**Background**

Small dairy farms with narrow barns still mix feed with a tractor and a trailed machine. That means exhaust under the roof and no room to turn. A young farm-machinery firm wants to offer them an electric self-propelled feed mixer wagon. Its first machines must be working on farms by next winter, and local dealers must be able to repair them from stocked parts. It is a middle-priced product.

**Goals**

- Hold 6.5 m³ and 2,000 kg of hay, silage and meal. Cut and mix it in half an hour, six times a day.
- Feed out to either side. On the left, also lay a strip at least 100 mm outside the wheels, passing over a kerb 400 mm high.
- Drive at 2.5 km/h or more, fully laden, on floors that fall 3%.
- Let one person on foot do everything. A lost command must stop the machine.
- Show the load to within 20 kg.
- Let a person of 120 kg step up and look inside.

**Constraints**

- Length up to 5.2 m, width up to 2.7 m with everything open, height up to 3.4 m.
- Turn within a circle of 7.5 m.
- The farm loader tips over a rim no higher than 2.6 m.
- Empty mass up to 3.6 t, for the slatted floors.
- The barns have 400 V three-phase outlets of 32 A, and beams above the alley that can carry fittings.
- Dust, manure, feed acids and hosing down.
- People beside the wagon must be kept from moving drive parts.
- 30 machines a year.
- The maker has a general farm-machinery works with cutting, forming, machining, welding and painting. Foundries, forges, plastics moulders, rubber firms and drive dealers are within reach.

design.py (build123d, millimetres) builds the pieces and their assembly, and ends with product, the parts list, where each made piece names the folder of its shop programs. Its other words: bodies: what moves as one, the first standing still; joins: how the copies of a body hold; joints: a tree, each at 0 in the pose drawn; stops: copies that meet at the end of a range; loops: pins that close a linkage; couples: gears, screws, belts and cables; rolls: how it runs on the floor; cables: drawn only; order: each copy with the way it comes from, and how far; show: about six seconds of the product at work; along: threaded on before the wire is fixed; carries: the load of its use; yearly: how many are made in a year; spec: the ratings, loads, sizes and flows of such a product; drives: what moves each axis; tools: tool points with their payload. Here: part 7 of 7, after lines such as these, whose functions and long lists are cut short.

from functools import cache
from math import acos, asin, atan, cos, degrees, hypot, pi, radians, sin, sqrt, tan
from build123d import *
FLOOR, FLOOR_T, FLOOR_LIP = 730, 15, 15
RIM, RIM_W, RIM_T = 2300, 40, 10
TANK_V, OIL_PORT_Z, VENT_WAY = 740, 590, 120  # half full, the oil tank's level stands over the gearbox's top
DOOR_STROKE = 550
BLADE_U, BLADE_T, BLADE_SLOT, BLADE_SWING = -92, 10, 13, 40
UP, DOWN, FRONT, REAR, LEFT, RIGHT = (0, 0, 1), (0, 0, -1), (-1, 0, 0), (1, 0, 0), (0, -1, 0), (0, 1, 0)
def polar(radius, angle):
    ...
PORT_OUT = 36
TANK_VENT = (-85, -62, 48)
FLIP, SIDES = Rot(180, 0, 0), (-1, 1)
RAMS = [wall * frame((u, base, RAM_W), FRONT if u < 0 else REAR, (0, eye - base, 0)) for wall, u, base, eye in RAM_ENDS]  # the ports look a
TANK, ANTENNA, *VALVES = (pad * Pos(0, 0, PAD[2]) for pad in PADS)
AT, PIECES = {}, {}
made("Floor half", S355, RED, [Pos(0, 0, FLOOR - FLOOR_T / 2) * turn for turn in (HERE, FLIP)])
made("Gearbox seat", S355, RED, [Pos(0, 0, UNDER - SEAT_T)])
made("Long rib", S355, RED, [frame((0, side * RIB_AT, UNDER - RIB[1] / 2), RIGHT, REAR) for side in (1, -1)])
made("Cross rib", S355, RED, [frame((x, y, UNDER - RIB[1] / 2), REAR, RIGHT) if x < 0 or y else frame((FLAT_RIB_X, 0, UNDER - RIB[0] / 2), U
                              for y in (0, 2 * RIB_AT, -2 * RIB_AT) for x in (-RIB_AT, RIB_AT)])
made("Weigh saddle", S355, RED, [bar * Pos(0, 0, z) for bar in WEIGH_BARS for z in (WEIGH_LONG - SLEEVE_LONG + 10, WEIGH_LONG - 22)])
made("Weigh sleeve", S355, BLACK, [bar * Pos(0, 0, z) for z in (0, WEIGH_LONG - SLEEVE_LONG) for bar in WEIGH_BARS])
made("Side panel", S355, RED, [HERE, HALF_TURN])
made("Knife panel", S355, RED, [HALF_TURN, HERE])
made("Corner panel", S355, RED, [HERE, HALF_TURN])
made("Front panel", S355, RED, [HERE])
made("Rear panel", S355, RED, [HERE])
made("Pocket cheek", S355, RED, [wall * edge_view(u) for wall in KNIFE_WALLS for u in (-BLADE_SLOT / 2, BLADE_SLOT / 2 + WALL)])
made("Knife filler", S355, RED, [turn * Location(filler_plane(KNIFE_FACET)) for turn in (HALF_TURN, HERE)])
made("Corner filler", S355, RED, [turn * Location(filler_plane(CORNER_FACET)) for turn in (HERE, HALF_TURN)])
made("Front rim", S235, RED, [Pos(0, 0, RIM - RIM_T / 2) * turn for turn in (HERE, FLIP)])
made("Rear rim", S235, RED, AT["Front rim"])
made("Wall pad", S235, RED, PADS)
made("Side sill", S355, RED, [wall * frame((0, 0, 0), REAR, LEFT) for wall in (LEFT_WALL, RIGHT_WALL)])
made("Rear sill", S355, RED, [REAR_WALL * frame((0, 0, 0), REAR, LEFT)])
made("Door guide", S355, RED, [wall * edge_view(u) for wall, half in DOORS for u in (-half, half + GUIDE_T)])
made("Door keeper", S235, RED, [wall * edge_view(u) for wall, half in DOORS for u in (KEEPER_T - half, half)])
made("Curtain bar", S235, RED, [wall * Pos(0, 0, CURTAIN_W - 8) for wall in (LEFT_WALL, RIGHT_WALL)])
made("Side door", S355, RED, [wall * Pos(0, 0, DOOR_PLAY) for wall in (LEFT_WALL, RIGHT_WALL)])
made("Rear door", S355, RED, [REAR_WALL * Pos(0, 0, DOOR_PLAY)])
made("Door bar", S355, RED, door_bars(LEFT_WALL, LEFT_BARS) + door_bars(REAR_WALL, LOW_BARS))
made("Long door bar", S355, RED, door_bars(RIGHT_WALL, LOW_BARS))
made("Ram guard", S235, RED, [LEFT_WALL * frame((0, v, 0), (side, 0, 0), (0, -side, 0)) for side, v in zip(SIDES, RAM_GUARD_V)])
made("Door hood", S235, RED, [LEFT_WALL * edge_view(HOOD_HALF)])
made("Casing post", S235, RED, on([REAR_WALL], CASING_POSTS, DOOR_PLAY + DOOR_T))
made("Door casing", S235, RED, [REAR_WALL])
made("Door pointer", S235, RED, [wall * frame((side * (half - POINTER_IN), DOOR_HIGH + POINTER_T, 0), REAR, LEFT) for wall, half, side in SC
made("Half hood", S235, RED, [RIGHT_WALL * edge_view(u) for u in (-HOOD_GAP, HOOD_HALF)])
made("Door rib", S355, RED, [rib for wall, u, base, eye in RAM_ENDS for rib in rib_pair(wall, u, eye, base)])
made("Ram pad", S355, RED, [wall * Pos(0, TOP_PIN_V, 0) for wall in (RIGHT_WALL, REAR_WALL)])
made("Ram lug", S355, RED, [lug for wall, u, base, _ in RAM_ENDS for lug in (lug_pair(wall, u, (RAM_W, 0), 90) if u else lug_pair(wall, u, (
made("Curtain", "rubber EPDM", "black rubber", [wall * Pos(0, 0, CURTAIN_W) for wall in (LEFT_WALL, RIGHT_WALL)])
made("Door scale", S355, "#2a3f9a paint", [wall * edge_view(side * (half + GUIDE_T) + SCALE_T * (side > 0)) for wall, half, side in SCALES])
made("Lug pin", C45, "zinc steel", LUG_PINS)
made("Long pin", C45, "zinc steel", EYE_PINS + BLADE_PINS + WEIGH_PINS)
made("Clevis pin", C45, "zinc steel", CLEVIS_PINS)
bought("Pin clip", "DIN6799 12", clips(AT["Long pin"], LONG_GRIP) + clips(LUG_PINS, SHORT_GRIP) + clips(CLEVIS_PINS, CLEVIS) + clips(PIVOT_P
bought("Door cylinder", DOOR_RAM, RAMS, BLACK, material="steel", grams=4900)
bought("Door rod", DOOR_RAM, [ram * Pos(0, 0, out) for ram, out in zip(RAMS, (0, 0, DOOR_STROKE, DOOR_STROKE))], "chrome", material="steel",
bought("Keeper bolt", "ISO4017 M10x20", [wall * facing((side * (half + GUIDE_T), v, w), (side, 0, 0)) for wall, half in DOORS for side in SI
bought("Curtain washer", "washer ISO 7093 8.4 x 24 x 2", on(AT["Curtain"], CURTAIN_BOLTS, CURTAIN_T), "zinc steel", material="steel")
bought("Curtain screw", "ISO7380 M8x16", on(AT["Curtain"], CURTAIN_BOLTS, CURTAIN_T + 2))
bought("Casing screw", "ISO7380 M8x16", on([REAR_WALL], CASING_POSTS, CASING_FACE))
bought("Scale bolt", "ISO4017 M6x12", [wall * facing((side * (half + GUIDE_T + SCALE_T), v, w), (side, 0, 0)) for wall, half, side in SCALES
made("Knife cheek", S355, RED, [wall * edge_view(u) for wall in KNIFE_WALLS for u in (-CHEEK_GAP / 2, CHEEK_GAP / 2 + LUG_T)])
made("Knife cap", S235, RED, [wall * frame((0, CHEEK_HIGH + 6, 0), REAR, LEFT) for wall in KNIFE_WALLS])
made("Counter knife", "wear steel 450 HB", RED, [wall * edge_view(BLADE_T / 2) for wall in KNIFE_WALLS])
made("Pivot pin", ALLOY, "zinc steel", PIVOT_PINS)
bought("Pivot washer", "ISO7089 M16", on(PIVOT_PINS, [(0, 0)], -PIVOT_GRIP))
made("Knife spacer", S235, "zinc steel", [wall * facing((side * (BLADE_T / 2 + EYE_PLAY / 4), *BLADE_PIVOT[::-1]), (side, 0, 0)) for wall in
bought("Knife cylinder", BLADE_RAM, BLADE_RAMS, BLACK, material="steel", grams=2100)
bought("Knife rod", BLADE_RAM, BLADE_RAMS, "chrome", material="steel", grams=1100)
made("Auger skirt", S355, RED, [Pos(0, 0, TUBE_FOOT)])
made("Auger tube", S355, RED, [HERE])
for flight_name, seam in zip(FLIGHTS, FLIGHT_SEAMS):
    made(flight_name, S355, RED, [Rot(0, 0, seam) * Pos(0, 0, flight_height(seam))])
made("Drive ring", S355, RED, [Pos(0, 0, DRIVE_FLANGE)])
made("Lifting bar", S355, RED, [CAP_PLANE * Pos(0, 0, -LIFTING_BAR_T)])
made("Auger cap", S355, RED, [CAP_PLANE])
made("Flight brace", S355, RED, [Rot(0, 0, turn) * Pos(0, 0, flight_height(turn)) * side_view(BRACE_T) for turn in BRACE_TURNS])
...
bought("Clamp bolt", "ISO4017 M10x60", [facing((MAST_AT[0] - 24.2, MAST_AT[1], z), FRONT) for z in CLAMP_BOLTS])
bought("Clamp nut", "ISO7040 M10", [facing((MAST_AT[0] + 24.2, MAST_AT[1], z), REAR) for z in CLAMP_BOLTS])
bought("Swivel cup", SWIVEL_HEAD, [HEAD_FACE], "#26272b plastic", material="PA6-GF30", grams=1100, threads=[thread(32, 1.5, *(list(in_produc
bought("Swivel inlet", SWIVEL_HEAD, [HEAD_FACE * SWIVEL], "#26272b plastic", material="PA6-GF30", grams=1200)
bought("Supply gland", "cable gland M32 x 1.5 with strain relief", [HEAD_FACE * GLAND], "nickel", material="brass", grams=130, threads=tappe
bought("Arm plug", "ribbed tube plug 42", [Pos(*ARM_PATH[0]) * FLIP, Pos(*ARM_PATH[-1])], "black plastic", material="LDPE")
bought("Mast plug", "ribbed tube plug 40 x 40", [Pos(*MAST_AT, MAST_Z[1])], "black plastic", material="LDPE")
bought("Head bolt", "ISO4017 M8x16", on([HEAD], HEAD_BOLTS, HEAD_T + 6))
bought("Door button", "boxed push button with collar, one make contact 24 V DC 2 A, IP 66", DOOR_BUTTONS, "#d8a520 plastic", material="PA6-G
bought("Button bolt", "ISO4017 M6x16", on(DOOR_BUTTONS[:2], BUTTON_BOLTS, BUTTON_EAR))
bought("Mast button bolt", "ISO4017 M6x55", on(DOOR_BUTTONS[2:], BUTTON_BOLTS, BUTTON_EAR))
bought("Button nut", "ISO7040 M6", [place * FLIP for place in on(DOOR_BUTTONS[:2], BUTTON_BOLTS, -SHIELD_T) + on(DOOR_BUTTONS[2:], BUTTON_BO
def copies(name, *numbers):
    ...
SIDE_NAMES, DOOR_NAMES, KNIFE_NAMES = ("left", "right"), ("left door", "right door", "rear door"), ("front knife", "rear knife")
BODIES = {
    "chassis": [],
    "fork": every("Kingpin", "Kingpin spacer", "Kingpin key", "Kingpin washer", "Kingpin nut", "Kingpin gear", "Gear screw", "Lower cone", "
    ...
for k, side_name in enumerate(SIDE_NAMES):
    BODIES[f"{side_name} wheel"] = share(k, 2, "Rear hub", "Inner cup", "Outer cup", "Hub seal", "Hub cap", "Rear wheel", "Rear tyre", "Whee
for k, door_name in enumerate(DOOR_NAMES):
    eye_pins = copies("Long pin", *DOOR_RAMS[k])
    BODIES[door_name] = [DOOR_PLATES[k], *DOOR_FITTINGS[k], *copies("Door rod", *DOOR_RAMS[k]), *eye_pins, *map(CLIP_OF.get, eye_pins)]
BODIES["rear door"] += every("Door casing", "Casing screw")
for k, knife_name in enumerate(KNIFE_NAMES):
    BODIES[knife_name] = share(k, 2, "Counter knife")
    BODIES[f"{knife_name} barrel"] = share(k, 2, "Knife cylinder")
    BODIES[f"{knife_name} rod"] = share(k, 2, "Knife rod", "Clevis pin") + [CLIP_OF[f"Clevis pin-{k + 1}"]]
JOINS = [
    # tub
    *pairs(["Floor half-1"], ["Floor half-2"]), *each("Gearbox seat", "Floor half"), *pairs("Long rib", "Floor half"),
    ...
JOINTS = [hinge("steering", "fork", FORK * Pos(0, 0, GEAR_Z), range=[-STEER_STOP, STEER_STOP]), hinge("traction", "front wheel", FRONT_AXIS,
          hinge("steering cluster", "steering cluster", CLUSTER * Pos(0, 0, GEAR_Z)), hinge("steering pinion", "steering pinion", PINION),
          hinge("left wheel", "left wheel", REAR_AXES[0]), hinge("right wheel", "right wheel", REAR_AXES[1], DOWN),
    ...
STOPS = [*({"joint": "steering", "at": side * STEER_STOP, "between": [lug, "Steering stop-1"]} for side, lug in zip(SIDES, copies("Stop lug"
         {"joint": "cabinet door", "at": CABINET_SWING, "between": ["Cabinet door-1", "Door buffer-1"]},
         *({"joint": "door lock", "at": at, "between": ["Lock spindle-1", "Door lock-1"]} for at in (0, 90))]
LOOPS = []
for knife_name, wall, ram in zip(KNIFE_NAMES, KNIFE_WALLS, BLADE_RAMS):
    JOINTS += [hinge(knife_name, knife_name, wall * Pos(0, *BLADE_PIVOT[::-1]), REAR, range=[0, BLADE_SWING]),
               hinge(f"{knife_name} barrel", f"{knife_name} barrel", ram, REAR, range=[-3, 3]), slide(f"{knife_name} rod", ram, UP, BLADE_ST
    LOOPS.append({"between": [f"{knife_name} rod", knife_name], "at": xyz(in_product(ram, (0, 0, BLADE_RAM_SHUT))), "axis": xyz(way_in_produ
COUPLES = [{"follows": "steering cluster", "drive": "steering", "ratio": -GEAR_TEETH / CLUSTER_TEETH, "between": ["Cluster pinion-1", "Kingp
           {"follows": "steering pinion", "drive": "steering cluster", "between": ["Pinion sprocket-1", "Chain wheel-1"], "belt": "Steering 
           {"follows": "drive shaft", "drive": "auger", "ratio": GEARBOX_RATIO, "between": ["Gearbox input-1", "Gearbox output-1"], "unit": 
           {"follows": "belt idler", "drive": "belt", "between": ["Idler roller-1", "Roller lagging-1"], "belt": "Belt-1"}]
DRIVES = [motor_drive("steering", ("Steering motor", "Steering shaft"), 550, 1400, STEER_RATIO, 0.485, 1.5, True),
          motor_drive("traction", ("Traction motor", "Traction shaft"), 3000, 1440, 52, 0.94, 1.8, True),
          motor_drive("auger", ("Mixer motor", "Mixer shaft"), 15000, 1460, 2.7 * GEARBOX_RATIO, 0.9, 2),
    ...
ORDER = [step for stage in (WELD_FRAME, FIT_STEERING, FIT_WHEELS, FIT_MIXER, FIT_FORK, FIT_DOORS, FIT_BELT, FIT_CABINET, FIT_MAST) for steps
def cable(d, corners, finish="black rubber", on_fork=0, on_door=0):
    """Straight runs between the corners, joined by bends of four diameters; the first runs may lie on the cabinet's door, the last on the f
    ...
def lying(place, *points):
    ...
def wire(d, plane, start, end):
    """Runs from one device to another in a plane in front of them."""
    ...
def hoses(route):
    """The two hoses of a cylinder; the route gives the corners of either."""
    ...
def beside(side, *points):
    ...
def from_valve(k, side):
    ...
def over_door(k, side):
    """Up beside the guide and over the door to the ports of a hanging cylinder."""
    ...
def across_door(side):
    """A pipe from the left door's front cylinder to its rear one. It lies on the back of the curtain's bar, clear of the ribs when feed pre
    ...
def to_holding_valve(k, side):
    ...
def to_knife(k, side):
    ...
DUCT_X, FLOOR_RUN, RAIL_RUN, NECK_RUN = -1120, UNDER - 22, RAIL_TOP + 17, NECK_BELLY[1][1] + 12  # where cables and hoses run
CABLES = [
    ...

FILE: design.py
    *(wire(*link) for link in (
        (10, 185, ("Circuit breaker", 0, -10), ("Main contactor", 0, 18)), (10, 185, ("Main contactor", 0, 5), ("Main contactor", 1, -20)), (10, 185, ("Main contactor", 1, 2), ("Mains filter", 0, 90)),
        (5, 115, ("Circuit breaker", 0, 22), ("Circuit breaker", 1, 10)), (5, 165, ("Circuit breaker", 1, -18), ("Power supply", 0, 15)), (6, 140, ("Mains filter", 0, -70), ("Circuit breaker", 2, -15)),
        (6, 210, ("Circuit breaker", 2, 15), ("Drive inverter", 0, 20)), (6, 210, ("Circuit breaker", 2), ("Drive inverter", 1, 20)),
        (6, 168, ("Main contactor", 1, 20), ("Motor protector", 0, 14)), (6, 128, ("Motor protector", 0, 5), ("Motor protector", 1, 4)),
        (5, 150, ("Motor protector", 0, -14), ("Contactor", 0, 8)), (5, 158, ("Motor protector", 1, -12), ("Contactor", 1, 12)),
        (8, 222, ("Drive inverter", 0, -20), ("Terminal strip", 0, -130)), (6, 210, ("Drive inverter", 1, -20), ("Terminal strip", 0, -107)), (6, 212, ("Drive inverter", 0, -10), ("Terminal strip", 0, 100)),
        (6, 185, ("Contactor", 0), ("Terminal strip", 0, -38)), (6, 175, ("Contactor", 1), ("Terminal strip", 0, 31)),
        (5, 158, ("Power supply",), ("Controller", 0, -55)), (5, 158, ("Power supply", 0, -10), ("Weighing amplifier", 0, -20)), (5, 155, ("Controller", 0, -40), ("Safety relay", 0, 12)),
        (5, 160, ("Controller", 0, -25), ("Radio receiver", 0, 10)), (5, 155, ("Radio receiver", 0, 25), ("Safety relay", 0, -14)),
        (5, 170, ("Safety relay", 0, 6), ("Main contactor", 0, -18)), (5, 176, ("Safety relay", 0, 18), ("Main contactor", 1, -9)),  # coils and mirror contacts
        (5, 205, ("Safety relay", 0, -20), ("Drive inverter", 0, 36)), (5, 226, ("Drive inverter", 0, 29), ("Drive inverter", 1, 36)), (5, 256, ("Drive inverter", 0, 10), ("Mixer inverter", 0, -60)),  # safe torque off
        (5, 148, ("Controller", 0, -10), ("Contactor", 0, 16)), (5, 165, ("Controller",), ("Contactor", 1, -12)), (8, 140, ("Controller", 0, 20), ("Terminal strip", 0, -15)),
        (5, 246, ("Controller", 0, 50), ("Mixer inverter", 0, 70)), (5, 246, ("Mixer inverter", 0, -30), ("Drive inverter", 0, 0)), (5, 205, ("Drive inverter", 0, -35), ("Drive inverter", 1, 0)),
        (5, 110, ("Weighing amplifier",), ("Terminal strip", 0, 8)), (5, 120, ("Radio receiver", 0, -20), ("Terminal strip", 0, 77)))),
    # oil
    *hoses(lambda side: [*from_valve(1, side), *beside(side, (-850, -770, FLOOR_RUN), (-600, -850, FLOOR_RUN - 30)), *lying(RAMS[0], (PORT_OUT, -17 * side, -105), (PORT_OUT, -17 * side, 32))]),
    *(cable(10, across_door(side), "zinc steel") for side in SIDES),
    *hoses(lambda side: [*from_valve(4, side), *beside(side, (DUCT_X + 20, 520, FLOOR_RUN), (-800, 780, FLOOR_RUN)), *over_door(1, side)]),
    *hoses(lambda side: [*from_valve(3, side), *beside(side, (DUCT_X + 50, 130, FLOOR_RUN), (-980, 300, RAIL_RUN), (450, 300, RAIL_RUN), (700, 430, FLOOR_RUN - 20)), *over_door(2, side)]),
    *hoses(lambda side: [*from_valve(0, side), *to_holding_valve(0, side)]),
    *hoses(lambda side: [*from_valve(2, side), *beside(side, (DUCT_X + 75, 130, FLOOR_RUN), (-980, 330, RAIL_RUN), (400, 330, RAIL_RUN), (650, 560, FLOOR_RUN - 20)), *to_holding_valve(1, side)]),
    *(hose for k in (0, 1) for hose in hoses(lambda side: to_knife(k, side))),
    cable(16, [(0, 165, OIL_PORT_Z), (0, 300, RAIL_RUN), (0, 540, RAIL_RUN), (-400, 780, RAIL_RUN), (-800, 780, RAIL_RUN + 50), *lying(TANK, (0, 80 - TANK_V, 45), (0, -275, 45))]),
    cable(10, [*((*polar(r, VENT_WAY), OIL_PORT_Z) for r in (165, 260)), (-130, 540, OIL_PORT_Z), (-400, 800, RAIL_RUN), (-780, 800, RAIL_RUN + 50),
               *lying(TANK, (-20, 80 - TANK_V, 45), (-20, -420, 45), (-130, -290, 45), (-130, *TANK_VENT[1:]), TANK_VENT)])]  # vents the gearbox

PAYLOAD = 2000
product = {
    "name": "Electric self-propelled feed mixer wagon", "yearly": 30,
    "pieces": PIECES, "bodies": BODIES, "joins": JOINS, "joints": JOINTS, "stops": STOPS, "loops": LOOPS, "couples": COUPLES, "drives": DRIVES, "cables": CABLES, "order": ORDER,
    "tools": [{"on": "Floor half-1", "at": [0, 0, (FLOOR + RIM) / 2], "payload_kg": PAYLOAD}],
    "rolls": {"along": FRONT, "wheels": [["traction", "Front tyre-1"], ["left wheel", "Rear tyre-1"], ["right wheel", "Rear tyre-2"]], "driven_by": "traction"},
    "carries": [{"on": copies("Floor half"), "newtons": round(PAYLOAD * 9.81)}, {"on": ["Platform-1"], "newtons": 1200}, {"on": ["Belt bed-1"], "newtons": 500}],
    "spec": {"size": [4500, 2400, None], "grams": 3250000, "volts": 400, "watts": 15000,
             "loads": [{"in": "Cabinet door-1", "bar": 0.001}]},  # the filter fan's pressure
    "show": [{"move": {"auger": 240, "front knife": BLADE_SWING, "rear knife": BLADE_SWING}, "seconds": 1.5},
             {"move": {"auger": 420, "front knife": 0, "rear knife": 0, "steering": 50}, "seconds": 1.2},
             {"move": {"auger": 600, "steering": 0, **dict.fromkeys(DOOR_NAMES, DOOR_STROKE)}, "seconds": 1.5},
             {"move": {"auger": 960, "traction": 240, "belt": 1800}, "seconds": 2.2, "steady": True},
             {"move": {"auger": 1080, **dict.fromkeys(DOOR_NAMES, 0)}, "seconds": 1.2}]}
